We are an automation brand that sells complete servo axes to machine builders and has its motors made under contract.
We need a 750 W AC servo motor with a holding brake, a multiturn absolute encoder and two cable leads, for level and upright axes.

1. Volume: 30,000 a year.
2. Output: 750 W at 3,000 rpm, 2.4 N m lasting, 7.1 N m peak, and up to 4,500 rpm.
3. Supply: our drive gives 200 V three-phase, 4 A lasting and 12 A peak.
4. Mounting: a pad 80 mm square with a recess 70 H7, 4 mm deep, and four M5 holes on a 90 mm circle, on the diagonals. The screws are tightened from behind with a straight key.
5. Shaft end: 19 h6, plain, 35 mm beyond the mounting face. It bears 390 N radially at mid-length and 150 N axially toward the motor.
6. Space: 80 mm square and at most 170 mm behind the mounting face. Cable exits may stand on one flat only, within 60 mm of the shaft axis, flexible leads aside. At most 3.5 kg.
7. Holding: 2.45 N m with the supply off. It releases on 24 V less 10%, also when hot.
8. Position: 20 bits a turn. Turns are counted with the main supply off, from a battery in our cabinet. 5 V, RS-485.
9. Leads: at least 200 mm free, ending in M17 couplers, seven-pole for power and eight-pole for signals. Pull or twist must not reach the joints inside. The frame is earthed through the power lead.
10. Surroundings: IP54, air up to 40 °C, no fan, winding within class B, no greasing.

The maker is a motor factory with machining, grinding, presswork, winding, potting, moulding and electronics assembly. Its suppliers cast, forge, extrude, sinter, mould rubber, coat metal, and sell bearings, magnets, springs and connectors.

---

**What the axis asks**

1. **Torque and current.** 2.4 N m at 3,000 rpm (314 rad/s) is 754 W. With 4 A, the winding must give 0.6 N m per ampere; at 12 A that makes 7.2 N m, which leaves only 1% for saturation; the torque at 12 A has to be worked out with it before release.

2. **Shaft load.** The 390 N acts 17.5 mm ahead of the face. With bearing centres 7 and 116.5 mm behind it, the front bearing carries 390 × 134/109.5 = 477 N and the rear one 87 N.

**Where the brake and encoder go**

3. **Order along the shaft.** From the front: bearing, rotor, brake, bearing, encoder. With the brake behind the rear bearing, the code disc would overhang that bearing by about 50 mm instead of 17 mm, and would copy more of the shaft's runout.

4. **The rear bearing locates.** Over the 109.5 mm between bearings, aluminium outgrows steel by 109.5 × 11e-6 × 60 K = 0.07 mm. Located at the front, the rotor would shift the encoder's 0.25 mm optical gap by at least that much. So a 6002 is held at the rear by a bevelled ring, and a 6004 floats at the front against a wave washer of 64 N.

5. **The rotor enters from the front.** The front bearing is 42 mm across and the stator bore is 40, so the bearing goes on first and follows the rotor in. The brake hub has to pass the bore, so its teeth stop at 37.2 mm.

**Getting 2.4 N m out of an 80 mm square**

6. **Magnetic parts.** The rotor is 39 mm over its wrap and the stack 46 mm long, with eight poles, twelve teeth and a 0.5 mm gap. Shear at the rotor is 2.4/(2π × 0.0195² × 0.046) = 22 kPa, moderate for a motor without a fan. The magnets lie in two rows 7.5° apart, half the 15° cogging period.

7. **Separate teeth.** Each coil has 47 turns of 0.75 mm wire: 20.8 mm² of copper in a window of 33.6 mm², or 62%. A one-piece stator would have to be wound through slot mouths under 3 mm wide, with a lane left for the needle. At 40% fill the copper loss would rise from about 60 W (3 × 4² × 1.28 Ω hot) to about 95 W. So twelve stacks are wound singly, closed into a ring and laser-welded.

8. **Heat path.** The ring is 75.09 mm in a 75 mm bore. At 80 K rise the fit loses 75 × 11e-6 × 80 = 0.066 mm; in a bore 0.015 mm over size 0.009 mm is left. The welded ring's own tolerance isn't set yet and has to fit within that, or the ring must be made larger. A dowel stops it from turning. Filled epoxy carries heat from the end turns and keeps brake dust off them. Moulded caps and aramid paper insulate the teeth.

**A body that lets a key past**

9. **Housing.** Its section is constant, so it is extruded aluminium 6063, with a rounded channel in each corner. An M5 cap head, 8.5 mm wide, passes down the channel with 0.8 mm to spare. A round body would give the same access but lose the corner metal that holds the M4 screws.

10. **Ends.** Front flange and rear housing carry bosses, pockets and ribs, so they are die-cast in A380. Each one's bearing seat and spigot are turned in one holding, so that the two bearings line up.

11. **Shaft.** C45, ground on its seats. At the 19.6 mm relief by the front bearing, bending is at most 390 × 24.5/739 = 13 MPa, or about 40 MPa with a notch factor of 3; C45 endures some 250 MPa. The mating size and the bearings settle the diameters, not strength.

**Holding with the power off**

12. **Brake torque.** Six springs of 0.8 mm wire, pressed 3.2 mm at 11.8 N/mm, give 225 N. A phenolic lining disc is gripped between two steel faces at mean radii of 24.1 and 23.3 mm. With friction of 0.35 this holds 225 × 0.35 × 47.4 mm = 3.7 N m; 2.45 N m needs only 0.23.

13. **Release.** The air gap is 0.12 mm, set by ground spacers of 6.92 mm. The coil's pull is estimated at 440 N on 21.6 V when hot. A wider gap would allow more wear but weaken that pull.

**Reading the angle beside a brake**

14. **Encoder.** An LED shines through a glass disc onto a sensor under the board, and a magnet on the hub lets the board count turns on the battery. The hub slides on an 8 mm tail, so the gap is set by a feeler strip instead of by a chain of lengths. A drawn steel cup screens it at the sides and from behind; toward the brake it is open, so the brake's influence is to be tested.

**Leads that cannot pull on their joints**

15. **Power lead.** A hexagonal ferrule crimped to the jacket sits in a cradle of the outlet. The outlet is open downward, so it is set over finished wiring. Keyed plugs join phases and brake; the earth core loops round its screw and comes taut last.

16. **Encoder lead.** It leaves a sloped block through a squeezed rubber bush. A ferrule inside the cover stops it from pulling out.

**Making 30,000 a year**

- Laminations: stamped and interlocked in the die, which gives out finished stacks.
- End caps, encoder base, cover and outlets: injection-moulded, with draft.
- Brake body and hub: pressed and sintered, since groove and splines come from the tool; the body's pole face and the hub's bore are ground.
- Brake plates: blanked, then ground flat.
- Encoder hub and balance rings: turned from bar and tube.
- Seals: flat one die-cut, shaped ones moulded in nitrile.
- Bought: bearings, magnets, glass disc, springy rings, screws, leads and connectors.

**Order of assembly**

1. Fit caps and papers to each tooth, wind it, close and weld the ring, then stake and solder the connection board.
2. Heat the housing to 170 °C, drop in the stator and pot it.
3. Build the rotor; press on the front bearing; fit key and brake hub.
4. Fit rear bearing and brake in the rear housing, and screw that to the stator housing.
5. Release the brake, guide the rotor in between centres and turn it slowly until the hub finds the disc. Fit the circlip, then flange and wave washer.
6. Connect the power lead, close its outlet and measure the earth path from the lead's earth core to both end castings.
7. Fit the encoder, set its gap, then shield, cover and outlet.

For service, the encoder is reached by taking off its cover and shield. For the brake, the encoder and the power outlet come off too, the brake is unplugged, and with its circlip off the shaft is pressed out of the rear bearing.

**Check against the brief**

1. Volume: the processes suit 30,000 a year; not costed.
2. Output: to be tested. About 190 V is estimated between phases at 4,500 rpm, close to the supply, so peak torque cannot be expected there; the speed up to which it holds has to be worked out and put to the buyer.
3. Supply: winding laid out for 4 A and 12 A; to be tested.
4. Mounting: met; pilot 70 h7 and 3 mm high, four 6 mm holes on 90.
5. Shaft: met for size and strength; the 19 mm ends 1.8 mm ahead of the face, within the pilot's height. The rear bearing limits life: 0.56 × 87 + 1.55 × (150 + 64) = 380 N against a rating of 5.6 kN gives about 18,000 h at full load and 3,000 rpm.
6. Space: met; 80 mm square, 152.5 mm long, outlets 53 mm from the axis. Mass is estimated at 3.1 kg, to be weighed.
7. Holding: 3.7 N m calculated, met while friction stays above 0.23. Release to be tested. It should still release at 0.2 mm, which leaves about 0.08 mm for wear, or 0.04 mm on the widest new gap; this is a holding brake, not a stopping one. On an upright axis it must still catch the load when power fails in mid-move: how many catches the lining bears has to be tested and settled before release. The motor is released for upright axes only with a drive set to load the closed brake to 2.45 N m at each start, and to bar the axis if the encoder moves by more than the brake's play. Whether the buyer's drive can do so is still to be asked.
8. Position: to be tested.
9. Leads: about 240 mm free, met; M17 couplers, met. The earth core reaches the stator housing; the path on to the two end castings, through thread-locked screws and past anodising and sealant, is to be tested. A casting cut off from earth could become live, so the housing's M4 threads are cut after anodising, at the cost of a second setting, and the path to both castings is measured on every motor. Pull and twist to be tested. Against twist the power lead's ferrule is held by its flats, but for the encoder lead the need is missed: it has only the grip of its rubber bush. How the cover can hold its ferrule by the flats, without play and yet so that the cover still goes on, has to be worked out before release; the model below doesn't have it.
10. Surroundings: sealed bearings need no greasing, met. IP54 to be tested: there is no lip seal on the shaft, only the bearing's own seals, which saves friction and length. If these let water in, a lip seal must go in ahead of the bearing, which then moves back with all that lies behind it; the 170 mm leave room for that. Winding heat to be tested: without the pad, 60 W of copper and 10 W of brake loss on 0.055 m² at 12 W/m²K give 106 K, above the 90 K between air at 40 °C and class B's 130 °C, so the buyer must say how much heat the pad takes; there is no temperature sensor, so the drive must work it out from the current.

design.py (build123d, millimetres) builds the pieces and their assembly, and ends with product, the parts list, where each made piece names the folder of its shop programs. Its other words: bodies: what moves as one, the first standing still; joins: how the copies of a body hold; joints: a tree, each at 0 in the pose drawn; after: joints that move first; stops: copies that meet at the end of a range; springs: their two ends; cables: drawn only; order: each copy with the way it comes from, and how far; show: about six seconds of the product at work; stands: false if it is held, hung or bolted down; mounted: what a wall, door or bench holds; part_of: the larger machine; in_place: wound, tied or threaded where it sits; yearly: how many are made in a year; spec: the ratings, loads, sizes and flows of such a product; drives: what moves each axis; tools: tool points with their payload; tolerances: datums, sizes and fits that matter, by piece. Part 1 of 3:

FILE: design.py
"""AC servo motor, 750 W, 80 mm flange, with holding brake and multiturn absolute encoder."""
import functools
from math import cos, radians, sin, tan

from build123d import *

# Pieces about the shaft have z along it, running rearward, and y up. Most names in _AT are distances behind the mounting face.

# Body
SQUARE = 80
CHANNEL, CHANNEL_R, SHOULDER_R = 26.5, 6, 3  # corner channels: wall from the middle, root, shoulders
HOUSING_AT, REAR_AT, ENCODER_AT, END_AT = 9.5, 83, 126, 149
SCREW_CIRCLE, TIE_ANGLE, COVER_SCREW_ANGLE = 83, 31, 59  # one screw in each of the eight lobes
BODY_DRAFT = 0.75
STOCK = 0.5  # on the machined faces of castings
LEAD_IN, EDGE = 0.5, 0.3  # chamfers
SLIP, PILOT_PLAY = 0.02, 0.05  # play of a keyed hub, and of a pilot
M2_CLEAR, M3_CLEAR, M4_CLEAR = 2.4, 3.4, 4.5

# Front flange
PLATE, PLATE_R, PLATE_DRAFT, NECK_BLEND = 8, 4, 1.5, 0.8
PILOT_D, PILOT_H = 70, 3  # IEC 60072 style pilot, h7
BOLT_CIRCLE, BOLT_HOLE = 90, 6  # for M5
NOTCH_W, NOTCH_DEPTH = 8.4, 5.5
SHAFT_HOLE = 32
FRONT_REGISTER, SPIGOT_H, SPIGOT_PLAY = 74, 3, 0.04
BOSS_D, BOSS_END, WASHER_SEAT_AT, WEB_AT, GROOVE_D = 49, 13.5, -1.5, 2, 68
RIB_W, RIB_TOP, RIBS = 2.4, 8.5, 8

# Bearings and rings: bore, outside, width, outside of the inner ring
FRONT_BEARING, FRONT_BEARING_AT = (20, 42, 12, 27), 1  # 6004; it floats against the wave washer
REAR_BEARING, REAR_BEARING_AT = (15, 32, 9, 20.4), 112  # 6002; it locates the rotor, next to the encoder
BORE_RING, RING_BEVEL, RING_SPREAD = (34.3, 1.2, 3.2), 15, 0.15  # bevelled ring 32, which wedges its bearing to the shoulder: groove, thickness, width
RING_TAKE_UP = 0.1  # its groove lies so much nearer the shoulder, so that it also wedges the narrowest bearing; both are held to 0.02
REAR_RING = (14.3, 1, 2.2)  # DIN 471 15
HUB_RING = (16.2, 1, 2.3)  # DIN 471 17
RING_PLAY = 0.1
WAVE_D, WAVE_BORE, WAVE_T, WAVE_PRESS = 41, 34, 0.4, 0.3

# Shaft
SHAFT_D, SHAFT_OUT = 19, 35  # h6
CENTRE_D, RELIEF_W = 4, 1.1
SEAT_OVER = 0.006  # bearing seats are k5
COLLAR_D, CORE_SEAT_D, HUB_SEAT_D, TAIL_D, WAIST_D = 25, 22, 17, 8, 19
NOSE_AT, TAIL_AT, TAIL_END, TAIL_PLAY = -1.8, 123.5, 132.5, 0.01
GROOVE_W, GROOVE_DEPTH = 4, 1.4  # drives the rotor core
KEY_W, KEY_L, KEY_DEPTH = 5, 10, 3  # DIN 6885 A 5 x 5

# Stator: twelve teeth, one coil on each
STATOR_D, STATOR_BORE, STACK_AT, SHEET, LAYERS = 75, 40, 20.5, 0.5, 92
STACK = SHEET * LAYERS
STACK_MIDDLE, STACK_END, ROW = STACK_AT + STACK / 2, STACK_AT + STACK, LAYERS // 2
TEETH, FIRST_TOOTH, SHRINK_FIT = 12, 15, 0.09  # the fit stays tight when the housing is hot
TOOTH_W, SHOE_AT, YOKE_AT, SLOT_MOUTH = 6.8, 21.2, 32.8, 2.8
TONGUE_AT, TONGUE_R, TONGUE_PLAY, SEAM_R, SEAM_SHORT = 35.4, 0.7, 0.05, 0.5, 10  # the weld stops so many sheets short of each end cap
DIMPLE_D, DIMPLE_H, DIMPLE_GRIP, TOOTH_DIMPLES = 1.5, 0.25, 0.02, ((25, 0), (34, 0))
DOWEL_D, DOWEL_L, DOWEL_PLAY = 2, 20, 0.1  # ISO 2338; it lies half in the housing and half in the first tooth
LINER_T, LINER_OUT, LINER_AT, PHASE_WEB = 0.25, 1.8, 22.1, 0.3  # slot paper, how far it stands out of the stack, and the resin between two papers
FORMER_AT, FORMER_WALL, FORMER_PLAY, FORMER_DRAFT, EAR_L, SADDLE = 20.3, 1.5, 0.03, 0.5, 3, 2.4
INNER_CHEEK, OUTER_CHEEK = 4.5, 7.3
PEG_AT, PEG_D, POST_W, POST_BACK, STAKE_D, STAKE_H = 35, 1.5, 2.2, 35.4, 2.6, 0.6
WIRE_D, COIL_START_AT, COIL_END_AT, LEAD_OUT = 0.75, 31.5, 27.8, 0.6
BOARD_T = 1.6
RING_BOARD_D, RING_BOARD_BORE, RING_BOARD_AT = 73.6, 44, STACK_END + OUTER_CHEEK
COIL_HOLE, PEG_HOLE = 1, 1.7
RESIN_AT, RESIN_STEP, RESIN_COVER, RESIN_LAND_D = 12.9, 1.9, 1.2, 67
# Micro-Fit 3.0, three ways at right angles: place of the pins, then width, length and height
PHASE_PINS_AT, PHASE_PITCH, PHASE_HOLE, HEADER_BACK, HEADER_PEG_AT, HEADER_PEG_D = 26.6, 3, 1, 1, 30.9, 3
HEADER_SIZE, PHASE_PLUG_SIZE, PHASE_PLUG_IN = (12.65, 9.9, 4.4), (9.85, 14, 4.2), 6.3

# Rotor: eight poles in two rows, set half a cogging period apart
ROTOR_D, WRAP, MAGNET_T, POLES, MAGNET_ARC, SKEW = 39, 0.2, 3, 8, 40, 3.75
CORE_D, CORE_PLAY, CORE_DIMPLES = ROTOR_D - 2 * (WRAP + MAGNET_T), 0.04, 4
FENCE_W, FENCE_H = 1.3, 0.8
BALANCE_D, BALANCE_T, BALANCE_PRESS = 35, 2, 0.05

# Stator housing
NOTCH_AT, NOTCH_NEAR, NOTCH_FAR, NOTCH_R = 74.5, 13, 6, 2.5  # for the plugs, open to the rear end
EARTH_AT, EARTH_SIDE, EARTH_DEPTH = 74.8, 10.2, 4.3  # the earth screw's hole, and how deep it stays free of resin
PORT_D, PORT_THREAD = 3.3, 14

# Rear housing
REAR_ROOM_D, REAR_WALL, POCKET_FROM, ROOM_DRAFT, TIE_CORE_D = 70.5, 2.8, 8, 1.5, 6
BRAKE_SEAT_AT, BRAKE_PILOT_D, REAR_BOSS_AT = REAR_BEARING_AT + REAR_BEARING[2], 38, 108.5
TAIL_HOLE, COVER_THREAD = 24, 8
COVER_SPIGOT_D, COVER_SPIGOT_BORE, COVER_SPIGOT_H = 70.8, 66.6, 3
SCALLOP_R, SCALLOP_L, SCALLOP_DEPTH = 400, 3, 0.6

# Brake
BRAKE_D, BRAKE_BODY, BRAKE_GAP, BRAKE_CIRCLE, BRAKE_ANGLE, BRAKE_THREAD = 67, 24, 0.12, 60.5, 30, 7.5
COIL_BORE, COIL_D, COIL_DEPTH, COIL_PLAY, LEAD_SLOT, LEAD_LUG_L = 46, 54.4, 20, 0.1, 5, 8
BRAKE_PLATE_T, ARMATURE_BORE, FIXED_PLATE_BORE = 2.8, 38.5, 42
DISC_D, DISC_T, DISC_STOCK, SPLINE_LEAD_IN = 54.5, 4, 0.2, 0.8
SPACER_D, SPACER_BORE, SPACER_L = 5, 3.2, BRAKE_PLATE_T + DISC_T + BRAKE_GAP
SPRINGS, SPRING_D, SPRING_WIRE, SPRING_COILS, SPRING_FREE, SPRING_POCKET, POCKET_DEPTH = 6, 4.2, 0.8, 9, 15.3, 4.5, 12
SPLINES, SPLINE_ROOT, SPLINE_TIP, SPLINE_CREST, SPLINE_FLANK, SPLINE_PLAY, SPLINE_DRAFT = 18, 33.6, 37.2, 2.2, 25, 0.2, 0.6
HUB_AT, HUB_L, HUB_TEETH_L, HUB_BOSS_D, HUB_LEAD_IN, PUNCH_LAND = 83.5, 12, 6, 27, 1, 0.3
BRAKE_BODY_AT = BRAKE_SEAT_AT - BRAKE_BODY
ARMATURE_AT = BRAKE_BODY_AT - BRAKE_GAP - BRAKE_PLATE_T
DISC_AT = ARMATURE_AT - DISC_T
FIXED_PLATE_AT = DISC_AT - BRAKE_PLATE_T
# PicoBlade, two ways, wire to wire: width, thickness and length
BRAKE_SOCKET_SIZE, BRAKE_PLUG_SIZE, BRAKE_PLUG_IN, BRAKE_CORE_D = (5.6, 4.4, 7), (4.25, 3.2, 4), 2.6, 1

# Encoder
ENCODER_D, ENCODER_WALL, ENCODER_H, POST_CIRCLE, ENCODER_POST_D, POST_ANGLE, WALL_ARC = 46, 1.6, 11.5, 40.4, 4.8, 90, 46
COLLAR_H, COLLAR_PRESS, CLOCK_PEG_D, CLOCK_PEG_ANGLE = 2.2, 0.1, 2, 0
BOARD_PEG_D, BOARD_PEG_ANGLES, BOARD_PEG_PRESS = 1.5, (196, 344), 0.02
ENCODER_BOARD_AT, ENCODER_BOARD_BORE = ENCODER_AT + ENCODER_H, 8
SENSOR_W, SENSOR_H, GRATING_T, OPTICAL_GAP = 6, 1.7, 1, 0.25
CODE_D, CODE_T, CODE_PLAY, TRACK_AT, TURN_MAGNET_D, TURN_MAGNET_T = 32, 1, 0.2, 13.3, 16, 1
CODE_AT = ENCODER_BOARD_AT - SENSOR_H - GRATING_T - OPTICAL_GAP - CODE_T
CODE_HUB_D, CODE_PILOT_D, CODE_SEAT, HUB_TRAVEL = 16, 12, 9, 0.6  # the hub slides either way by its travel to set the optical gap
CODE_HUB_AT, CODE_HUB_L = CODE_AT - CODE_SEAT, CODE_SEAT + CODE_T + TURN_MAGNET_T
SET_SCREW_D, SET_SCREW_AT, SET_SCREW_ANGLES = 3, 130, (45, 135)
JACK_THREAD = 4  # an M4 screw lifts the hub until the disc meets a feeler strip, and comes out once the set screws are tight
LED_D, LED_H, LED_FLANGE_D, LED_FLANGE_T, LED_TAB, LED_PITCH, LED_LEAD_D = 4.7, 4.4, 5.4, 0.4, 1, 2.54, 0.45  # TO-46
LED_SEAT, LED_BEND, LED_TUBE_H, LED_POCKET_W, LED_HOLE, FUNNEL_D = 2.5, 1.2, 6, 6.4, 0.7, 1.7
LED_PADS = ((-LED_PITCH / 2, -POST_CIRCLE / 2), (LED_PITCH / 2, -POST_CIRCLE / 2))
SOCKET_AT, SOCKET_SIZE, PLUG_SIZE, PIN_PITCH = 11.5, (12, 4.25, 4.05), (10, 3.2, 5.7), 1.25  # JST GH, 7 ways
SHIELD_BORE, SHIELD_H, SHIELD_T, SHIELD_R, SHIELD_CIRCLE, SHIELD_ANGLE, EAR_W, SHIELD_WINDOW = 46.6, 19, 0.5, 2, 58.5, 90, 9, (15, 9)

# Encoder cover
SEAL_T, SEAL_GAP = 1.5, 1.2  # flat seals, free and squeezed
COVER_WALL, COVER_BOSS_R, COVER_CORE_D, STUB_D = 2.2, 6, 4.8, 6.6
TIE_NOTCH_W, TIE_NOTCH_DEPTH = 8.2, 6
CROWN_D, CROWN_H = 70, 1.5
COVER_INSET = (ENCODER_AT - REAR_AT) * tan(radians(BODY_DRAFT))

# Outlets: x forward and z up from the face that they stand on
LEAD_D, LEAD_PASS = 6.5, 7
POWER_AT, POWER_FRONT, POWER_BACK, POWER_W, POWER_H = 65, 12, 20.5, 37, 13
POWER_SKIRT, POWER_TOP_W, POWER_TOP_BACK, POWER_LEAD_H = 2.6, 30, 12.5, 6.5
POWER_SCREWS, POWER_WELL_D, POWER_WELL_AT, OUTLET_WALL = 26.6, 6.6, 6.1, 2
GROMMET_W, GROMMET_SLOT, GROMMET_SQUEEZE, LEAD_GRIP, SEAL_FRAME, SEAL_OPEN_AT, SHUT_OFF = 12.4, 8.8, 0.2, 6, 2, -6, 3
FERRULE_AF, FERRULE_BORE, FERRULE_L, FERRULE_AT, FERRULE_PLAY, GRIP_RIB_T, JACKET_BEHIND = 7.6, 5.8, 5, 0.8, 0.1, 1.5, 3.8  # strain relief
BLOCK_W, BLOCK_L, BLOCK_H, BLOCK_NOSE, BLOCK_RIDGE, BLOCK_TAIL, BLOCK_TILT = 23.5, 25.3, 12.5, 4.5, 16.3, 7, 30
BLOCK_LEAD_AT, BLOCK_SCREW_AT, BLOCK_SCREWS, BLOCK_WELL_D, BLOCK_WELL_DEPTH = 8, 7, 16.6, 4.5, 1.9
BUSH_D, BUSH_ROOM, BUSH_SQUEEZE, PILOT_HOLE, PILOT_DEPTH = 9.2, 10.2, 1.1, 1.85, 6.5
PAD_FOOT = 3  # the cover's back swells under the block down to this height

# Connectors, M17 x 1, and where they lie: the middle of the cable end, heading and dip
PLUG_L, PLUG_D, PLUG_THREAD, PLUG_RING_AT, FLUTES = 48, 20, 17, 39.5, 8
SCOOPS, SCOOP_R, SCOOP_DEPTH = 4, 15, 1.3
POWER_PLUG, ENCODER_PLUG = ((-29.5, 101.5, 10), 208, 0), ((59, 54, 19.7), -25, 14)

MOTOR = Plane(origin=(0, 0, SQUARE / 2), x_dir=(0, -1, 0), z_dir=(-1, 0, 0)).location
FOOT = (Align.CENTER, Align.CENTER, Align.MIN)


def polar(radius, angle):
    return radius * cos(radians(angle)), radius * sin(radians(angle))


def circle_of(diameter, count, start):
    return [polar(diameter / 2, start + 360 * k / count) for k in range(count)]


def slope(length, angle):
    return length * tan(radians(angle))


TIE_SCREWS = circle_of(SCREW_CIRCLE, 4, TIE_ANGLE)
COVER_SCREWS = circle_of(SCREW_CIRCLE, 4, COVER_SCREW_ANGLE)
BOLT_HOLES = circle_of(BOLT_CIRCLE, 4, 45)
BRAKE_SCREWS = circle_of(BRAKE_CIRCLE, 3, BRAKE_ANGLE)
SPRING_SEATS = circle_of(BRAKE_CIRCLE, SPRINGS, 0)
SHIELD_SCREWS = circle_of(SHIELD_CIRCLE, 3, SHIELD_ANGLE)
ENCODER_SCREWS = circle_of(POST_CIRCLE, 3, POST_ANGLE)
CLOCK_PEG = polar(POST_CIRCLE / 2, CLOCK_PEG_ANGLE)
BOARD_PEGS = [polar(POST_CIRCLE / 2, a) for a in BOARD_PEG_ANGLES]
ROTOR_DIMPLES = circle_of((CORE_D + CORE_SEAT_D) / 2, CORE_DIMPLES, 180 / CORE_DIMPLES)
TOOTH_ANGLES = [FIRST_TOOTH + 360 * k / TEETH for k in range(TEETH)]


def half_section(points, rounded=None):
    """A half section (radius, z) to revolve about z; rounded gives a radius to corners by their number."""
    with BuildSketch(Plane.XZ) as section:
        Polygon(*points, align=None)
        for k, radius in (rounded or {}).items():
            fillet(section.vertices().sort_by_distance((*points[k], 0))[0], radius)
    return section.sketch


def drafted(sketch, depth, angle):
    """A level sketch drawn up by depth, or down if that is negative, narrowing by the draft angle."""
    level, solids = sketch.bounding_box().min.Z, []
    for face in sketch.faces():
        with BuildPart() as prism:
            extrude(face, amount=depth, dir=(0, 0, 1))
            draft(prism.faces().filter_by(Plane.XY, reverse=True), Plane.XY.offset(level), angle if depth > 0 else -angle)
        solids.append(prism.solid())
    return Part(solids)


def body_outline(z, inset=0):
    """The square body with its four corner channels."""
    side, wall = SQUARE - 2 * inset, CHANNEL - inset
    with BuildSketch(Plane.XY.offset(z)) as outline:
        Rectangle(side, 2 * wall)
        Rectangle(2 * wall, side)
        fillet([v for v in outline.vertices() if abs(abs(v.X) - abs(v.Y)) < 0.01], CHANNEL_R + inset)
        fillet([v for v in outline.vertices() if max(abs(v.X), abs(v.Y)) > side / 2 - 0.01], max(SHOULDER_R - inset, 1))
    return outline.sketch


def side_notches(z, width):
    """Four slots from the tie screws out through the nearest flat."""
    x, y = TIE_SCREWS[0]
    with BuildSketch(Plane.XY.offset(z)) as notches:
        with PolarLocations(0, 4):
            SlotCenterPoint((x + width / 2, y), (x, y), width)
    return notches.sketch


def corner_notches(z, width):
    """Room for the heads of the tie screws, open to the flat and to the channel."""
    x, y = TIE_SCREWS[0]
    with BuildSketch(Plane.XY.offset(z)) as notches:
        with PolarLocations(0, 4):
            with Locations((x - width / 2, y - width / 2)):
                RectangleRounded(2 * width, 2 * width, width / 2, align=Align.MIN)
    return notches.sketch


def discs(z, places, diameter):
    with BuildSketch(Plane.XY.offset(z)) as pattern:
        with Locations(*places):
            Circle(diameter / 2)
    return pattern.sketch


def ring(outside, bore, length):
    with BuildPart() as tube:
        with BuildSketch():
            Circle(outside / 2)
            Circle(bore / 2, mode=Mode.SUBTRACT)
        extrude(amount=length)
    return tube.part


# Housings
@functools.cache
def flange_casting():
    """The front flange as it leaves the die; z = 0 is the mounting face."""
    pilot, spigot, seat = PILOT_D / 2 + STOCK, FRONT_REGISTER / 2 + STOCK, FRONT_BEARING[1] / 2 - 0.3
    nose, neck, lip, top = -PILOT_H - STOCK, HOUSING_AT + STOCK, HOUSING_AT + SPIGOT_H + STOCK, BOSS_END + STOCK
    boss, rim, hole, floor = BOSS_D / 2, GROOVE_D / 2, SHAFT_HOLE / 2 - STOCK, WASHER_SEAT_AT + STOCK
    with BuildPart() as casting:
        with BuildSketch(Plane.XY.offset(PLATE), mode=Mode.PRIVATE) as plate:
            RectangleRounded(SQUARE, SQUARE, PLATE_R)
        # The neck blends into the four ears
        with Locations((0, 0, PLATE)):
            Box(2 * SQUARE, 2 * SQUARE, 1, align=(Align.CENTER, Align.CENTER, Align.MAX))
        add(drafted(body_outline(PLATE), neck - PLATE, PLATE_DRAFT))
        fillet(casting.faces().filter_by(Plane.XY).sort_by(Axis.Z)[1].inner_wires()[0].edges(), NECK_BLEND)
        add(drafted(plate.sketch, neck - PLATE, 2 * PLATE_DRAFT), mode=Mode.INTERSECT)
        add(drafted(plate.sketch, -PLATE - STOCK, PLATE_DRAFT))
        revolve(half_section([(0, nose), (pilot - 0.2, nose), (pilot, -STOCK), (spigot, neck), (spigot - 0.2, lip), (0, lip)]), Axis.Z)
        # Cored back with the bearing boss and its ribs
        revolve(half_section([(boss + 0.6, WEB_AT), (rim - 0.4, WEB_AT), (rim + 0.2, lip), (boss, lip)], {0: 1.5, 1: 1.5}), Axis.Z, mode=Mode.SUBTRACT)
        revolve(half_section([(0, lip), (boss, lip), (boss - 0.25, top), (0, top)]), Axis.Z)
        with BuildSketch(Plane.XY.offset(WEB_AT), mode=Mode.PRIVATE) as ribs:
            with PolarLocations((boss + rim) / 2, RIBS):
                Rectangle(rim - boss + 2, RIB_W + 0.6)
        add(drafted(ribs.sketch, RIB_TOP - WEB_AT, 4))
        fillet(casting.edges(Select.NEW), 0.8)
        revolve(half_section([(0, nose), (hole - 0.4, nose), (hole, floor), (seat - 0.7, floor), (seat, top), (0, top)], {3: 0.8}), Axis.Z, mode=Mode.SUBTRACT)
        add(drafted(discs(neck, COVER_SCREWS, 4.6), -6.5, 4), mode=Mode.SUBTRACT)  # lighteners
        add(drafted(side_notches(-STOCK, NOTCH_W + 0.6), NOTCH_DEPTH + STOCK, 4), mode=Mode.SUBTRACT)
    return casting.part


def make_front_flange():
    pilot, spigot, seat, hole = PILOT_D / 2, (FRONT_REGISTER - SPIGOT_PLAY) / 2, FRONT_BEARING[1] / 2, SHAFT_HOLE / 2
    lip, c = HOUSING_AT + SPIGOT_H, LEAD_IN
    with BuildPart() as flange:
        add(flange_casting())
        # Mounting face, pilot, and the seat of wave washer and bearing
        revolve(half_section([(SQUARE, 0), (pilot, 0), (pilot, c - PILOT_H), (pilot - c, -PILOT_H), (hole, -PILOT_H), (hole, WASHER_SEAT_AT), (seat, WASHER_SEAT_AT),
                              (seat, BOSS_END - c), (seat + c, BOSS_END), (BOSS_D, BOSS_END), (BOSS_D, 30), (0, 30), (0, -9), (SQUARE, -9)]), Axis.Z, mode=Mode.SUBTRACT)
        # Spigot for the stator housing
        revolve(half_section([(SQUARE, HOUSING_AT), (spigot, HOUSING_AT), (spigot, lip - c), (spigot - c, lip), (30, lip), (30, 20), (SQUARE, 20)]), Axis.Z, mode=Mode.SUBTRACT)
        with Locations(*BOLT_HOLES):
            Hole(BOLT_HOLE / 2)
        with Locations(*TIE_SCREWS):
            Hole(M4_CLEAR / 2)
    return flange.part


def dowel_groove():
    """Runs the length of the extrusion"""
    with BuildSketch() as groove:
        with PolarLocations(STATOR_D / 2 - 2, 1, FIRST_TOOTH):
            SlotCenterToCenter(4, DOWEL_D + DOWEL_PLAY)
    return groove.sketch


def make_stator_housing():
    """z = 0 is its front end."""
    length, step, front, rear, c = REAR_AT - HOUSING_AT, STACK_AT - HOUSING_AT, FRONT_REGISTER / 2, STATOR_D / 2, LEAD_IN
    top = Plane(origin=(0, SQUARE / 2, -HOUSING_AT), x_dir=(-1, 0, 0), z_dir=(0, 1, 0))
    with BuildPart() as housing:
        extrude(body_outline(0), amount=length)
        revolve(half_section([(0, 0), (front + c, 0), (front, c), (front, step), (rear, step), (rear, length - c), (rear + c, length), (0, length)]), Axis.Z, mode=Mode.SUBTRACT)
        extrude(discs(0, TIE_SCREWS + COVER_SCREWS, PORT_D), amount=length, mode=Mode.SUBTRACT)
        extrude(dowel_groove(), amount=length, mode=Mode.SUBTRACT)
        for start in (0, length - PORT_THREAD):
            extrude(discs(start, TIE_SCREWS, 4), amount=PORT_THREAD, mode=Mode.SUBTRACT)
        # Notch for the plugs with its edge broken, and M3 holes for the outlet and the earth lug
        with BuildSketch(top):
            with Locations((-NOTCH_NEAR, NOTCH_AT)):
                RectangleRounded(NOTCH_NEAR + NOTCH_FAR, 2 * (REAR_AT - NOTCH_AT), NOTCH_R, align=Align.MIN)
        extrude(amount=-8, mode=Mode.SUBTRACT)
        chamfer([e for e in housing.edges(Select.LAST).group_by(Axis.Y)[-1] if e.center().Z < length - 0.01], EDGE)
        with BuildSketch(top):
            with Locations((POWER_SCREWS / 2, POWER_AT), (-POWER_SCREWS / 2, POWER_AT), (EARTH_SIDE, EARTH_AT)):
                Circle(1.5)
        extrude(amount=-8, mode=Mode.SUBTRACT)
    return housing.part


def rear_room(z, depth):
    """The room in the rear housing: round, with a pocket into each of the eight lobes and a channel at the top for the brake's cores"""
    reach, side = SQUARE / 2 - REAR_WALL, CHANNEL - REAR_WALL
    with BuildSketch(Plane.XY.offset(z)) as mouth:
        Circle(REAR_ROOM_D / 2)
        with PolarLocations(0, 4):
            Polygon((0, POCKET_FROM), (reach, POCKET_FROM), (reach, side), (0, side), align=None)
            Polygon((0, -side), (reach, -side), (reach, -POCKET_FROM), (0, -POCKET_FROM), align=None)
        Rectangle(2 * side, reach, align=(Align.CENTER, Align.MIN))
        fillet([v for v in mouth.vertices() if max(abs(v.X), abs(v.Y)) < reach - 0.01], 0.6)
        fillet([v for v in mouth.vertices() if max(abs(v.X), abs(v.Y)) > reach - 0.01], 2.1)
    with BuildPart() as room:
        add(drafted(mouth.sketch, depth, ROOM_DRAFT))
        fillet(room.faces().sort_by(Axis.Z)[-1].edges(), 0.8)
        add(drafted(discs(z, TIE_SCREWS, TIE_CORE_D), depth, 1))
    return room.part


@functools.cache
def rear_casting():
    """The rear housing as it leaves the die; z = 0 is its front face."""
    length, floor, boss_end = ENCODER_AT - REAR_AT, BRAKE_SEAT_AT - REAR_AT - STOCK, REAR_BOSS_AT - REAR_AT - STOCK
    back, lip, spigot = length + STOCK, -SPIGOT_H - STOCK, STATOR_D / 2 + STOCK
    pilot, seat, hole = BRAKE_PILOT_D / 2, REAR_BEARING[1] / 2 - 0.3, TAIL_HOLE / 2 - STOCK
    outer, inner, crest = COVER_SPIGOT_D / 2 + STOCK, COVER_SPIGOT_BORE / 2 - STOCK, back + COVER_SPIGOT_H
    with BuildPart() as casting:
        add(drafted(body_outline(-STOCK), back + STOCK, BODY_DRAFT))
        revolve(half_section([(0, lip), (spigot - 0.2, lip), (spigot, -STOCK), (0, -STOCK)]), Axis.Z)
        add(rear_room(lip, floor - lip), mode=Mode.SUBTRACT)
        # The spigot is left out over the channel
        with Locations((0, REAR_ROOM_D / 2, lip)):
            Box(CHANNEL, SQUARE, -lip - STOCK, align=(Align.CENTER, Align.MIN, Align.MIN), mode=Mode.SUBTRACT)
        # Bearing boss with the brake's pilot, and the cover's spigot
        revolve(half_section([(0, floor), (pilot + 0.7, floor), (pilot + 0.25, boss_end), (0, boss_end)]), Axis.Z)
        revolve(half_section([(0, boss_end), (seat, boss_end), (seat - 0.6, floor), (hole, floor), (hole - 0.4, back), (0, back)], {2: 0.8}), Axis.Z, mode=Mode.SUBTRACT)
        revolve(half_section([(inner, back), (outer, back), (outer - 0.25, crest), (inner + 0.25, crest)]), Axis.Z)
        # Scallop at the rear edge of the top face
        with Locations((0, SQUARE / 2 - COVER_INSET - SCALLOP_DEPTH + SCALLOP_R, length - SCALLOP_L)):
            Cone(SCALLOP_R - SCALLOP_DEPTH, SCALLOP_R + 0.2, SCALLOP_L + 1, align=FOOT, rotation=(0, 0, 90), mode=Mode.SUBTRACT)
    return casting.part


def ring_groove(z):
    """Radius and z round the groove of the bevelled ring; z is the bearing's face, which the ring meets before the groove's flat side."""
    seat, floor, thickness = REAR_BEARING[1] / 2, BORE_RING[0] / 2 + 0.2, BORE_RING[1]
    mouth, flat = z + RING_TAKE_UP - thickness, z + RING_TAKE_UP + RING_PLAY
    return [(seat, mouth), (floor, mouth + slope(floor - seat, RING_BEVEL)), (floor, flat), (seat, flat)]


def make_rear_housing():
    length, floor, boss_end = ENCODER_AT - REAR_AT, BRAKE_SEAT_AT - REAR_AT, REAR_BOSS_AT - REAR_AT
    spigot, seat, hole, pilot, c = (STATOR_D - SPIGOT_PLAY) / 2, REAR_BEARING[1] / 2, TAIL_HOLE / 2, (BRAKE_PILOT_D - PILOT_PLAY) / 2, LEAD_IN
    outer, inner, crest, seat_r = COVER_SPIGOT_D / 2, COVER_SPIGOT_BORE / 2, length + COVER_SPIGOT_H, BRAKE_D / 2 + 0.5
    with BuildPart() as housing:
        add(rear_casting())
        # Front face and spigot; bearing seat; rear face and spigot
        revolve(half_section([(SQUARE, 0), (spigot, 0), (spigot, c - SPIGOT_H), (spigot - c, -SPIGOT_H), (0, -SPIGOT_H), (0, -9), (SQUARE, -9)]), Axis.Z, mode=Mode.SUBTRACT)
        revolve(half_section([(0, 0), (pilot, 0), (pilot, boss_end), (seat + c, boss_end), (seat, boss_end + c), (seat, floor), (hole, floor), (hole, length - EDGE), (hole + EDGE, length),
                              (inner, length), (inner, crest), (outer - c, crest), (outer, crest - c), (outer, length), (SQUARE, length), (SQUARE, 60), (0, 60)]), Axis.Z, mode=Mode.SUBTRACT)
        revolve(half_section(ring_groove(REAR_BEARING_AT - REAR_AT)), Axis.Z, mode=Mode.SUBTRACT)
        # Seat and pilot of the brake
        revolve(half_section([(pilot, floor), (seat_r, floor), (seat_r, boss_end - 1), (pilot, boss_end - 1)]), Axis.Z, mode=Mode.SUBTRACT)
        with Locations(*TIE_SCREWS):
            Hole(M4_CLEAR / 2)
        for places, diameter in ((BRAKE_SCREWS, M3_CLEAR), (SHIELD_SCREWS, 3), (ENCODER_SCREWS, 2), ([CLOCK_PEG], CLOCK_PEG_D + PILOT_PLAY)):
            extrude(discs(length, places, diameter), amount=floor - length, mode=Mode.SUBTRACT)
        extrude(discs(length, COVER_SCREWS, 3), amount=-COVER_THREAD, mode=Mode.SUBTRACT)
    return housing.part


# Shaft and rotor
def shaft_steps():
    """Diameter, start and end of each plain step, from the front."""
    core_from, core_to = STACK_AT - BALANCE_T, STACK_END + BALANCE_T + 1
    collar_at = FRONT_BEARING_AT + FRONT_BEARING[2]
    return [(SHAFT_D, -SHAFT_OUT, NOSE_AT), (FRONT_BEARING[0] + SEAT_OVER, NOSE_AT, collar_at), (COLLAR_D, collar_at, core_from), (CORE_SEAT_D, core_from, core_to),
            (WAIST_D, core_to, HUB_AT), (HUB_SEAT_D, HUB_AT, REAR_BEARING_AT), (REAR_BEARING[0] + SEAT_OVER, REAR_BEARING_AT, TAIL_AT), (TAIL_D - TAIL_PLAY, TAIL_AT, TAIL_END)]


SHAFT_GROOVES = [(REAR_RING[0], BRAKE_SEAT_AT, REAR_RING[1] + RING_PLAY), (HUB_RING[0], HUB_AT + HUB_L, HUB_RING[1] + RING_PLAY),
                 # Reliefs for the grinding wheel
                 (FRONT_BEARING[0] - 0.4, FRONT_BEARING_AT + FRONT_BEARING[2] - RELIEF_W, RELIEF_W), (HUB_SEAT_D - 0.4, HUB_AT, RELIEF_W), (REAR_BEARING[0] - 0.4, REAR_BEARING_AT, RELIEF_W)]
KEY_AT = HUB_AT + HUB_L / 2


def shaft_outline():
    """Radius and z along the shaft; each step ends in a chamfer on the side from which its piece goes on."""
    steps, points, c = shaft_steps(), [], EDGE
    for k, (d, start, end) in enumerate(steps):
        front, rear = (LEAD_IN if k == 0 else c) * (k <= 2), c * (k >= 2)
        points += [(d / 2 - front, start), (d / 2, start + front)][not front:] + [(d / 2 - rear, end), (d / 2, end - rear)][not rear:][::-1]
    return points


def make_shaft():
    """z = 0 lies in the mounting face."""
    _, core_from, core_to = shaft_steps()[3]
    with BuildPart() as shaft:
        revolve(half_section([(0, -SHAFT_OUT + slope(CENTRE_D / 2, 60)), (CENTRE_D / 2, -SHAFT_OUT), *shaft_outline(),
                              (CENTRE_D / 2, TAIL_END), (0, TAIL_END - slope(CENTRE_D / 2, 60))]), Axis.Z)
        for d, start, width in SHAFT_GROOVES:
            revolve(half_section([(d / 2, start), (COLLAR_D, start), (COLLAR_D, start + width), (d / 2, start + width)]), Axis.Z, mode=Mode.SUBTRACT)
        with BuildSketch(Plane.YZ.offset(CORE_SEAT_D / 2 - GROOVE_DEPTH)):
            with Locations((0, (core_from + core_to + GROOVE_W / 2 + 0.5) / 2)):
                SlotOverall(core_to - core_from + GROOVE_W / 2 - 0.5, GROOVE_W, rotation=90)
        extrude(amount=5, mode=Mode.SUBTRACT)
        with BuildSketch(Plane.YZ.offset(HUB_SEAT_D / 2 - KEY_DEPTH)):
            with Locations((0, KEY_AT)):
                SlotOverall(KEY_L, KEY_W, rotation=90)
        extrude(amount=5, mode=Mode.SUBTRACT)
    return shaft.part


def lamination(outline, dimples, end):
    """A sheet whose half-sheared dimples are pressed into the next one in the die; the end sheet is pierced there, which parts one stack from the next."""
    with BuildPart() as sheet:
        extrude(outline, amount=SHEET)
        extrude(discs(0, dimples, DIMPLE_D), amount=SHEET if end else DIMPLE_H, mode=Mode.SUBTRACT)
        if not end:
            extrude(discs(SHEET, dimples, DIMPLE_D + DIMPLE_GRIP), amount=DIMPLE_H)
    return sheet.part


def core_outline():
    """Its tongue points along x. The fences between the magnets stand SKEW off it, so that a stack turned over skews the second row."""
    bore = (CORE_SEAT_D + CORE_PLAY) / 2
    with BuildSketch() as outline:
        Circle(CORE_D / 2)
        with PolarLocations(CORE_D / 2, POLES, SKEW + 180 / POLES):
            RectangleRounded(2 * FENCE_H, FENCE_W, 0.3)
        Circle(bore, mode=Mode.SUBTRACT)
        with Locations((bore, 0)):
            RectangleRounded(2 * (GROOVE_DEPTH - 0.2), GROOVE_W - 0.1, 0.4)
    return outline.sketch


def make_rotor_lamination(end=False):
    return lamination(core_outline(), ROTOR_DIMPLES, end)


def make_magnet():
    inner = CORE_D / 2 + 0.02
    with BuildPart() as magnet:
        with BuildSketch():
            Circle(CORE_D / 2 + MAGNET_T)
            Circle(inner, mode=Mode.SUBTRACT)
            Polygon((0, 0), polar(ROTOR_D, -MAGNET_ARC / 2), polar(ROTOR_D, MAGNET_ARC / 2), align=None, mode=Mode.INTERSECT)
        extrude(amount=STACK / 2)
    return magnet.part


def make_magnet_wrap():
    return ring(ROTOR_D, ROTOR_D - 2 * WRAP, STACK)


def chamfered_ring(outside, bore, length, c):
    with BuildPart() as turned:
        add(ring(outside, bore, length))
        chamfer(turned.edges().filter_by(GeomType.CIRCLE), c)
    return turned.part


def make_balance_ring():
    return chamfered_ring(BALANCE_D, CORE_SEAT_D - BALANCE_PRESS, BALANCE_T, EDGE)


# Stator
def slot_side(x, gap):
    """How far from its tooth's middle a line lies at x, which runs that gap short of the slot's middle."""
    return slope(x, 180 / TEETH) - gap


def slot_outline(side):
    """Half a slot beside the tooth along x, from the bore to the yoke."""
    inside, flank = STATOR_BORE / 2 - 2, TOOTH_W / 2
    corners = [(inside, slot_side(inside, SLOT_MOUTH / 2)), (SHOE_AT, slot_side(SHOE_AT, SLOT_MOUTH / 2)), (SHOE_AT, flank), (YOKE_AT, flank), (YOKE_AT, slot_side(YOKE_AT, 0)), (inside, slot_side(inside, 0))]
    return [(x, side * y) for x, y in corners][::side]


def tooth_outline():
    """One tooth with its length of yoke, along x. A tongue on one side enters the groove of the next, and the weld lies in a notch below the outside."""
    half, outside = 180 / TEETH, (STATOR_D + SHRINK_FIT) / 2
    with BuildSketch() as outline:
        Circle(outside)
        Circle(STATOR_BORE / 2, mode=Mode.SUBTRACT)
        Polygon((0, 0), polar(SQUARE, -half), polar(SQUARE, half), align=None, mode=Mode.INTERSECT)
        for side in (1, -1):
            Polygon(*slot_outline(side), align=None, mode=Mode.SUBTRACT)
        with Locations(polar(TONGUE_AT, half)):
            Circle(TONGUE_R)
        with Locations(polar(TONGUE_AT, -half)):
            Circle(TONGUE_R + TONGUE_PLAY, mode=Mode.SUBTRACT)
        with Locations(polar(outside, half), polar(outside, -half)):
            Circle(SEAM_R, mode=Mode.SUBTRACT)
        with Locations((STATOR_D / 2, 0)):
            Circle((DOWEL_D + DOWEL_PLAY) / 2, mode=Mode.SUBTRACT)
    return outline.sketch


def make_stator_lamination(end=False):
    return lamination(tooth_outline(), TOOTH_DIMPLES, end)


COIL_FROM, COIL_TO, COIL_CORE = LINER_AT + LINER_T, YOKE_AT - LINER_T, TOOTH_W / 2 + LINER_T
LINER_GAP = PHASE_WEB / 2 / cos(radians(180 / TEETH))
COIL_GAP = LINER_GAP + LINER_T / cos(radians(180 / TEETH))


def liner_outline(start, end):
    with BuildSketch() as outline:
        Polygon((start, TOOTH_W / 2), (end, TOOTH_W / 2), (end, slot_side(end, LINER_GAP)), (start, slot_side(start, LINER_GAP)), align=None)
    return outline.sketch


def make_slot_liner():
    """Lines half a slot; z = 0 is the middle of the stack. After winding its two flaps are folded over the coil; their lap is left out"""
    with BuildPart() as liner:
        with BuildSketch():
            add(liner_outline(LINER_AT, YOKE_AT))
            offset(amount=-LINER_T, kind=Kind.INTERSECTION, mode=Mode.SUBTRACT)
        extrude(amount=STACK / 2 + LINER_OUT, both=True)
    return liner.part


def former_cheek(start, end, back):
    """From the slot's middle at start to the half width back at end."""
    front = slot_side(start, LINER_GAP)
    with BuildSketch() as cheek:
        Polygon((start, -front), (end, -back), (end, back), (start, front), align=None)
    return cheek.sketch


def post_back():
    """The back of a cap's post and peg. It leans outward, since the mould's parting climbs it to the gate on top"""
    return Plane(Pos(POST_BACK, 0, OUTER_CHEEK) * Rot(0, 90 + SHUT_OFF, 0))


@functools.cache
def make_coil_former():
    """An end cap: z = 0 sits on the end of the stack, and two ears reach round the tips of the shoe."""
    shoe, flank, tip = SHOE_AT + FORMER_PLAY, TOOTH_W / 2 + FORMER_PLAY, SLOT_MOUTH / 2 - FORMER_PLAY
    ear = [(FORMER_AT, slot_side(FORMER_AT, tip)), (shoe, slot_side(shoe, tip)), (shoe, flank), (LINER_AT, flank), (LINER_AT, slot_side(LINER_AT, LINER_GAP)), (FORMER_AT, slot_side(FORMER_AT, LINER_GAP))]
    with BuildPart() as former:
        with BuildSketch(Plane.YZ.offset(LINER_AT - 0.5)):
            Trapezoid(TOOTH_W, SADDLE, 90 - FORMER_DRAFT, align=(Align.CENTER, Align.MIN))
            fillet(vertices().group_by(Axis.Y)[-1], SADDLE - LINER_OUT)
        extrude(amount=YOKE_AT - LINER_AT + 1)
        # The two cheeks, and a post behind the outer one
        add(drafted(former_cheek(FORMER_AT, LINER_AT, slot_side(LINER_AT, LINER_GAP)), INNER_CHEEK, FORMER_DRAFT))
        with BuildSketch(mode=Mode.PRIVATE) as outer:
            add(former_cheek(YOKE_AT, YOKE_AT + FORMER_WALL, slot_side(YOKE_AT, TONGUE_R)))
            with Locations((PEG_AT, 0)):
                Rectangle(POST_W, POST_W)
        add(drafted(outer.sketch, OUTER_CHEEK, FORMER_DRAFT))
        split(bisect_by=post_back(), keep=Keep.BOTTOM)
        for side in (1, -1):
            with BuildSketch():
                Polygon(*[(x, side * y) for x, y in ear][::side], align=None)
            extrude(amount=-EAR_L)
    return former.part


def make_board_former(staked=True):
    """The rear cap: its peg passes the connection board and is melted over."""
    with BuildPart() as former:
        add(make_coil_former())
        with Locations((PEG_AT, 0, OUTER_CHEEK)):
            Cylinder(PEG_D / 2, BOARD_T + (0 if staked else STAKE_H * (STAKE_D / PEG_D) ** 2), align=FOOT)
        split(bisect_by=post_back(), keep=Keep.BOTTOM)
        if staked:
            with Locations((PEG_AT, 0, OUTER_CHEEK + BOARD_T)):
                Cylinder(STAKE_D / 2, STAKE_H, align=FOOT)
    return former.part


def coil_outside(start, end):
    """All that lies within the outer turns, from start to end along the tooth; both ends of the wire stand up through the connection board."""
    inside, corner = STACK + 2 * SADDLE, SADDLE - LINER_OUT
    with BuildPart() as outside:
        for x in (start, end):
            build = slot_side(x, COIL_GAP) - COIL_CORE
            with BuildSketch(Plane.YZ.offset(x)):
                RectangleRounded(2 * (COIL_CORE + build), inside + 2 * build, corner + build)
        loft(ruled=True)
        extrude(discs(inside / 2, [(COIL_START_AT, 0), (COIL_END_AT, 0)], WIRE_D), amount=OUTER_CHEEK - SADDLE + BOARD_T + LEAD_OUT)
    return outside.part


def make_tooth_coil():
    """z = 0 is the middle of the stack. The turns are drawn as one solid"""
    with BuildPart() as coil:
        add(coil_outside(COIL_FROM, COIL_TO))
        with BuildSketch(Plane.YZ.offset(COIL_FROM)):
            RectangleRounded(2 * COIL_CORE, STACK + 2 * SADDLE, SADDLE - LINER_OUT)
        extrude(amount=COIL_TO - COIL_FROM, mode=Mode.SUBTRACT)
    return coil.part


COIL_ENDS = [[polar(COIL_START_AT, a), polar(COIL_END_AT, a)] for a in TOOTH_ANGLES]
PEGS = [polar(PEG_AT, a) for a in TOOTH_ANGLES]
PHASE_PINS = [(k * PHASE_PITCH, PHASE_PINS_AT) for k in (-1, 0, 1)]
HEADER_MOUTH = PHASE_PINS_AT - HEADER_BACK + HEADER_SIZE[1]


def make_connection_board():
    with BuildPart() as board:
        add(ring(RING_BOARD_D, RING_BOARD_BORE, BOARD_T))
        for places, diameter in ((sum(COIL_ENDS, []), COIL_HOLE), (PEGS, PEG_HOLE), (PHASE_PINS, PHASE_HOLE), ([(0, HEADER_PEG_AT)], HEADER_PEG_D)):
            with Locations(*places):
                Hole(diameter / 2)
    return board.part


def phase_noses():
    """The plug's three noses, seen along y; the middle one has two corners off, which keys it."""
    with BuildSketch(Plane.XZ.offset(-HEADER_MOUTH)) as noses:
        with Locations((0, HEADER_SIZE[2] / 2)):
            with GridLocations(PHASE_PITCH, 1, len(PHASE_PINS), 1):
                Rectangle(PHASE_PITCH - 0.5, PHASE_PITCH - 0.5)
        chamfer([v for v in noses.vertices().group_by(Axis.Y)[0] if abs(v.X) < PHASE_PITCH / 2], 0.6)
    return noses.sketch


def header_outside():
    """z = 0 lies on the connection board; pins and peg are cropped short under it."""
    with BuildPart() as outside:
        with Locations((0, HEADER_MOUTH)):
            Box(*HEADER_SIZE, align=(Align.CENTER, Align.MAX, Align.MIN))
        for places, diameter in ((PHASE_PINS, PHASE_HOLE - 0.1), ([(0, HEADER_PEG_AT)], HEADER_PEG_D - 0.1)):
            extrude(discs(0, places, diameter), amount=-BOARD_T - LEAD_OUT)
    return outside.part


def make_phase_header():
    with BuildPart() as header:
        add(header_outside())
        extrude(phase_noses(), amount=PHASE_PLUG_IN, dir=(0, -1, 0), mode=Mode.SUBTRACT)
        # The ramp behind which the plug's latch drops
        with BuildSketch(Plane.YZ):
            Polygon((HEADER_MOUTH, HEADER_SIZE[2]), (HEADER_MOUTH - 2, HEADER_SIZE[2] + 1), (HEADER_MOUTH - 2, HEADER_SIZE[2]), align=None)
        extrude(amount=0.7, both=True)
    return header.part


def make_phase_plug():
    """As it sits in the header. Its latch is drawn without the hook"""
    width, length, height = PHASE_PLUG_SIZE
    face, back = (HEADER_SIZE[2] + height) / 2, HEADER_MOUTH + length - PHASE_PLUG_IN
    with BuildPart() as plug:
        with Locations((0, back, HEADER_SIZE[2] / 2)):
            Box(width, length - PHASE_PLUG_IN, height, align=(Align.CENTER, Align.MAX, Align.CENTER))
        extrude(phase_noses(), amount=PHASE_PLUG_IN, dir=(0, -1, 0))
        with BuildSketch(Plane.YZ):
            with Locations((back - 2, face + 1.2)):
                Rectangle(length - 4, 0.9, align=(Align.MAX, Align.MIN))
            with Locations((back - 5, face)):
                Rectangle(1.2, 1.2, align=(Align.MAX, Align.MIN))
        extrude(amount=1.7, both=True)
    return plug.part


def wound_tooth():
    """All that the resin flows round on one tooth, with z = 0 in the mounting face."""
    start, end = LINER_AT - 0.1, YOKE_AT + 0.1
    with BuildPart() as tooth:
        with Locations((0, 0, STACK_MIDDLE)):
            add(coil_outside(start, end))
        with BuildSketch(Plane.XY.offset(STACK_MIDDLE)):
            add(liner_outline(start, end))
            mirror(about=Plane.XZ)
        extrude(amount=STACK / 2 + LINER_OUT, both=True)
        for place, former in ((Pos(0, 0, STACK_AT) * Rot(180, 0, 0), make_coil_former()), (Pos(0, 0, STACK_END), make_board_former())):
            with Locations(place):
                add(former)
    return tooth.part


def make_stator_resin():
    """Fills the housing round the winding, up to the mandrel in the bore; z = 0 lies in the mounting face. What it fills inside a wound tooth is left out"""
    bore, front, rear, back, boss = STATOR_BORE / 2, FRONT_REGISTER / 2, STATOR_D / 2, RING_BOARD_AT + BOARD_T + RESIN_COVER, BOSS_D / 2 + 1
    with BuildPart() as resin:
        with BuildSketch(Plane.XY.offset(STACK_AT)):
            with PolarLocations(0, TEETH, FIRST_TOOTH):
                for side in (1, -1):
                    Polygon(*slot_outline(side), align=None)
            Circle(bore, mode=Mode.SUBTRACT)
        extrude(amount=STACK)
        # The fixture's two rubber seals lie on the front caps' posts and the rear caps' staked heads, so that these gated faces stay free
        land, caps, heads = RESIN_LAND_D / 2, STACK_AT - OUTER_CHEEK, RING_BOARD_AT + BOARD_T + STAKE_H
        revolve(half_section([(bore, RESIN_AT + RESIN_STEP), (boss, RESIN_AT + RESIN_STEP), (boss + 2 * RESIN_STEP, RESIN_AT), (land, RESIN_AT), (land, caps), (front, caps), (front, STACK_AT),
                              (bore, STACK_AT)]), Axis.Z)
        revolve(half_section([(bore, STACK_END), (rear, STACK_END), (rear, heads), (land, heads), (land, back), (bore, back)]), Axis.Z)
        with Locations((0, 0, RING_BOARD_AT)):
            add(ring(RING_BOARD_D, RING_BOARD_BORE, BOARD_T), mode=Mode.SUBTRACT)
        with Locations((0, 0, RING_BOARD_AT + BOARD_T)):
            add(header_outside(), mode=Mode.SUBTRACT)
        # Plugs of the fixture keep the header's mouth and the earth screw's hole free
        with Locations((0, HEADER_MOUTH, RING_BOARD_AT + BOARD_T)):
            Box(HEADER_SIZE[0], SQUARE, HEADER_SIZE[2], align=(Align.CENTER, Align.MIN, Align.MIN), mode=Mode.SUBTRACT)
        with BuildSketch(Plane.XZ.offset(-SQUARE / 2)):
            with Locations((-EARTH_SIDE, EARTH_AT)):
                Circle(1.6)
        extrude(amount=EARTH_DEPTH, mode=Mode.SUBTRACT)
        with PolarLocations(0, TEETH, FIRST_TOOTH):
            add(wound_tooth(), mode=Mode.SUBTRACT)
    return resin.part


# Brake
def coil_groove(z, play=0):
    """The ring for the coil, and a slot through the outer pole for its leads."""
    with BuildSketch(Plane.XY.offset(z)) as groove:
        Circle(COIL_D / 2 - play)
        Rectangle(LEAD_SLOT - 2 * play, BRAKE_D, align=(Align.CENTER, Align.MIN))
        Circle(BRAKE_D / 2 - 2 * play, mode=Mode.INTERSECT)
        Circle(COIL_BORE / 2 + play, mode=Mode.SUBTRACT)
    return groove.sketch


def make_brake_body():
    """z = 0 is its pole face."""
    bore = BRAKE_PILOT_D / 2
    with BuildPart() as body:
        add(ring(BRAKE_D, BRAKE_PILOT_D, BRAKE_BODY))
        extrude(coil_groove(0), amount=COIL_DEPTH, mode=Mode.SUBTRACT)
        revolve(half_section([(bore, BRAKE_BODY - LEAD_IN), (bore + LEAD_IN, BRAKE_BODY), (bore, BRAKE_BODY)]), Axis.Z, mode=Mode.SUBTRACT)
        extrude(discs(0, SPRING_SEATS, SPRING_POCKET), amount=POCKET_DEPTH, mode=Mode.SUBTRACT)
        extrude(discs(0, BRAKE_SCREWS, 2.5), amount=BRAKE_BODY, mode=Mode.SUBTRACT)
        for start in (0, BRAKE_BODY - BRAKE_THREAD):
            extrude(discs(start, BRAKE_SCREWS, 3), amount=BRAKE_THREAD, mode=Mode.SUBTRACT)
    return body.part


def make_brake_coil():
    """z = 0 lies on the groove's floor. A potted lug at the other end holds the joints to the two leads, and slides down the slot."""
    length = COIL_DEPTH - LEAD_IN
    with BuildPart() as coil:
        add(ring(COIL_D - 2 * COIL_PLAY, COIL_BORE + 2 * COIL_PLAY, length))
        extrude(coil_groove(length, COIL_PLAY), amount=-LEAD_LUG_L)
    return coil.part


def make_brake_armature():
    with BuildPart() as armature:
        with BuildSketch() as blank:
            Circle(BRAKE_D / 2)
            with PolarLocations(BRAKE_CIRCLE / 2 + 5, 3, BRAKE_ANGLE):
                SlotCenterToCenter(10, SPACER_D + 0.25, mode=Mode.SUBTRACT)
            fillet([v for v in blank.vertices() if Vector(v).length > BRAKE_D / 2 - 0.01 and abs(v.Y) > 0.01], 1.5)
            Circle(ARMATURE_BORE / 2, mode=Mode.SUBTRACT)
        extrude(amount=BRAKE_PLATE_T)
    return armature.part


def make_brake_plate():
    with BuildPart() as plate:
        add(ring(BRAKE_D, FIXED_PLATE_BORE, BRAKE_PLATE_T))
        with Locations(*BRAKE_SCREWS):
            Hole(M3_CLEAR / 2)
    return plate.part


def make_brake_spacer():
    return ring(SPACER_D, SPACER_BORE, SPACER_L)

def make_brake_spring():
    """A coil spring with closed ends, drawn as the tube that it fills when fitted"""
    return ring(SPRING_D, SPRING_D - 2 * SPRING_WIRE, POCKET_DEPTH + BRAKE_GAP)


def splines(z, play=0):
    """The hub's teeth, or with play the disc's bore."""
    root, tip = SPLINE_ROOT / 2 + 1.5 * play, SPLINE_TIP / 2 + 1.5 * play
    crest = SPLINE_CREST / 2 + play / 2 - slope(1.5 * play, SPLINE_FLANK)
    foot = crest + slope(tip - root + 0.4, SPLINE_FLANK)
    with BuildSketch(Plane.XY.offset(z)) as teeth:
        with PolarLocations(0, SPLINES):
            Polygon((root - 0.4, -foot), (tip, -crest), (tip, crest), (root - 0.4, foot), align=None)
        Circle(root)
    return teeth.sketch


def disc_core():
    """The splined bore as pressed; the hub finds it by a cone of 45 degrees at the front."""
    root = SPLINE_ROOT / 2 + SPLINE_PLAY
    with BuildPart() as core:
        add(drafted(splines(-DISC_STOCK, SPLINE_PLAY), DISC_T + 2 * DISC_STOCK, SPLINE_DRAFT))
        revolve(half_section([(0, -DISC_STOCK), (root + SPLINE_LEAD_IN + DISC_STOCK, -DISC_STOCK), (root, SPLINE_LEAD_IN), (0, SPLINE_LEAD_IN)]), Axis.Z)
    return core.part


def disc_pressing():
    with BuildPart() as pressing:
        add(drafted(discs(-DISC_STOCK, [(0, 0)], DISC_D), DISC_T + 2 * DISC_STOCK, 1))
        add(disc_core(), mode=Mode.SUBTRACT)
    return pressing.part


def make_friction_disc():
    """Both faces are turned, since its thickness sets the air gap."""
    with BuildPart() as disc:
        add(disc_pressing())
        Cylinder(DISC_D, DISC_T, align=FOOT, mode=Mode.INTERSECT)
    return disc.part


def hub_bore(z, diameter):
    with BuildSketch(Plane.XY.offset(z)) as bore:
        Circle(diameter / 2)
        RectangleRounded(HUB_SEAT_D / 2 + 2.3, KEY_W + 0.02, 0.2, align=(Align.MIN, Align.CENTER))  # DIN 6885 keyway
    return bore.sketch


def hub_nose():
    """What the upper punch takes off the teeth: a chamfer that leads them into the disc, ending in a land."""
    tip = SPLINE_TIP / 2 - PUNCH_LAND
    return half_section([(tip - HUB_LEAD_IN, HUB_L), (tip, HUB_L - HUB_LEAD_IN), (SPLINE_TIP, HUB_L - HUB_LEAD_IN), (SPLINE_TIP, HUB_L)])


def make_brake_hub():
    bore = HUB_SEAT_D + SLIP
    with BuildPart() as hub:
        Cylinder(HUB_BOSS_D / 2, HUB_L, align=FOOT)
        extrude(splines(HUB_L - HUB_TEETH_L), amount=HUB_TEETH_L)
        revolve(hub_nose(), Axis.Z, mode=Mode.SUBTRACT)
        extrude(hub_bore(0, bore), amount=HUB_L, mode=Mode.SUBTRACT)
    return hub.part


# Encoder
def led_pocket(z, grow=0):
    """Room for the LED's flange and tab, and for its leads out to the wall."""
    reach = POST_CIRCLE / 2 + 1.1 + grow
    with BuildSketch(Plane.XY.offset(z)) as pocket:
        with Locations((0, -TRACK_AT)):
            Circle(LED_POCKET_W / 2 + grow)
            Rectangle(LED_POCKET_W + 2 * grow, reach - TRACK_AT, align=(Align.CENTER, Align.MAX))
        Circle(reach, mode=Mode.INTERSECT)
    return pocket.sketch


def lead_tower(z, grow=0):
    with BuildSketch(Plane.XY.offset(z)) as tower:
        with Locations((0, -POST_CIRCLE / 2)):
            RectangleRounded(2 * LED_PITCH + 2 * grow, 2 + 2 * grow, 0.5)
    return tower.sketch


def led_tube():
    """The base round the LED: a roof over its pocket, a tube for its can, and a tower that guides its leads to the board."""
    with BuildPart() as tube:
        add(drafted(led_pocket(0, 1.3), LED_SEAT + 1.3, 1))
        add(drafted(discs(ENCODER_WALL, [(0, -TRACK_AT)], LED_D + 2.6), LED_TUBE_H - ENCODER_WALL, 1))
        add(drafted(lead_tower(ENCODER_WALL, 1.2), ENCODER_H - 0.3 - ENCODER_WALL, 0.5))
    return tube.part


def make_encoder_base():
    """z = 0 sits on the rear housing, where a collar centres it and a peg clocks it. Three posts carry the board and two pegs locate it; between them a key and a feeler strip reach the code wheel."""
    outside, collar, led = ENCODER_D / 2, (TAIL_HOLE + COLLAR_PRESS) / 2, [(0, -TRACK_AT)]
    with BuildPart() as base:
        revolve(half_section([(collar - 1.4, -COLLAR_H), (collar - EDGE, -COLLAR_H), (collar, EDGE - COLLAR_H), (collar, 0), (outside, 0), (outside - 0.05, ENCODER_WALL),
                              (collar - 1.5, ENCODER_WALL)]), Axis.Z)
        with Locations((0, -collar, 0)):
            Box(LED_POCKET_W + 2, collar, COLLAR_H, align=(Align.CENTER, Align.CENTER, Align.MAX), mode=Mode.SUBTRACT)
        with Locations((*CLOCK_PEG, 0)):
            Cylinder(CLOCK_PEG_D / 2, COLLAR_H, align=(Align.CENTER, Align.CENTER, Align.MAX))
        with BuildSketch(Plane.XY.offset(ENCODER_WALL), mode=Mode.PRIVATE) as posts:
            with PolarLocations(0, len(ENCODER_SCREWS), POST_ANGLE):
                Polygon((0, 0), polar(ENCODER_D, -WALL_ARC / 2), polar(ENCODER_D, WALL_ARC / 2), align=None)
            Circle(outside - ENCODER_WALL - 0.1, mode=Mode.SUBTRACT)
            with PolarLocations(POST_CIRCLE / 2 + 2, len(ENCODER_SCREWS), POST_ANGLE):
                SlotCenterToCenter(4, ENCODER_POST_D + 0.2)
            for angle in BOARD_PEG_ANGLES:
                SlotCenterPoint(polar(POST_CIRCLE / 2 + 2, angle), polar(POST_CIRCLE / 2, angle), BOARD_PEG_D + 0.7)
            Circle(outside - 0.05, mode=Mode.INTERSECT)
        add(drafted(posts.sketch, ENCODER_H - ENCODER_WALL, 0.75))
        for place in BOARD_PEGS:
            with Locations((*place, ENCODER_H)):
                Cylinder((BOARD_PEG_D + BOARD_PEG_PRESS) / 2, BOARD_T, align=FOOT)
        chamfer(base.edges().group_by(Axis.Z)[-1], EDGE)
        add(drafted(discs(ENCODER_H, ENCODER_SCREWS, M2_CLEAR + 0.2), -ENCODER_H, 0.5), mode=Mode.SUBTRACT)
        # The LED goes in from below, and its leads find two funnels in the tower's top
        add(led_tube())
        add(drafted(led_pocket(0), LED_SEAT, 1), mode=Mode.SUBTRACT)
        add(drafted(discs(LED_SEAT, led, LED_D + 0.12), LED_TUBE_H - LED_SEAT, 0.6), mode=Mode.SUBTRACT)
        add(drafted(lead_tower(LED_SEAT), ENCODER_H - 1.8 - LED_SEAT, 0.5), mode=Mode.SUBTRACT)
        with Locations(*[(*pad, ENCODER_H - 1.8) for pad in LED_PADS]):
            Cone(FUNNEL_D / 2, LED_HOLE / 2, 1.5, align=FOOT, mode=Mode.SUBTRACT)
    return base.part


def code_hub_outline():
    """Outside and inside of the hub as radius and z."""
    hub, pilot, bore, floor, c = CODE_HUB_D / 2, CODE_PILOT_D / 2, TAIL_D / 2, TAIL_END + HUB_TRAVEL - CODE_HUB_AT, EDGE
    outside = [(hub - c, 0), (hub, c), (hub, CODE_SEAT), (pilot, CODE_SEAT), (pilot, CODE_HUB_L - c), (pilot - c, CODE_HUB_L)]
    inside = [(JACK_THREAD / 2, CODE_HUB_L), (JACK_THREAD / 2, floor), (bore, floor), (bore, c), (bore + c, 0)]
    return outside, inside


def set_screw_place(angle):
    """On the hub's outside, with z pointing outward."""
    return Pos(*polar(CODE_HUB_D / 2, angle), SET_SCREW_AT - CODE_HUB_AT) * Rot(0, 0, angle) * Rot(0, 90, 0)


def make_encoder_hub():
    outside, inside = code_hub_outline()
    with BuildPart() as hub:
        revolve(half_section(outside + inside), Axis.Z)
        with Locations(*map(set_screw_place, SET_SCREW_ANGLES)):
            Hole(SET_SCREW_D / 2, CODE_HUB_D / 2 - 3)
    return hub.part
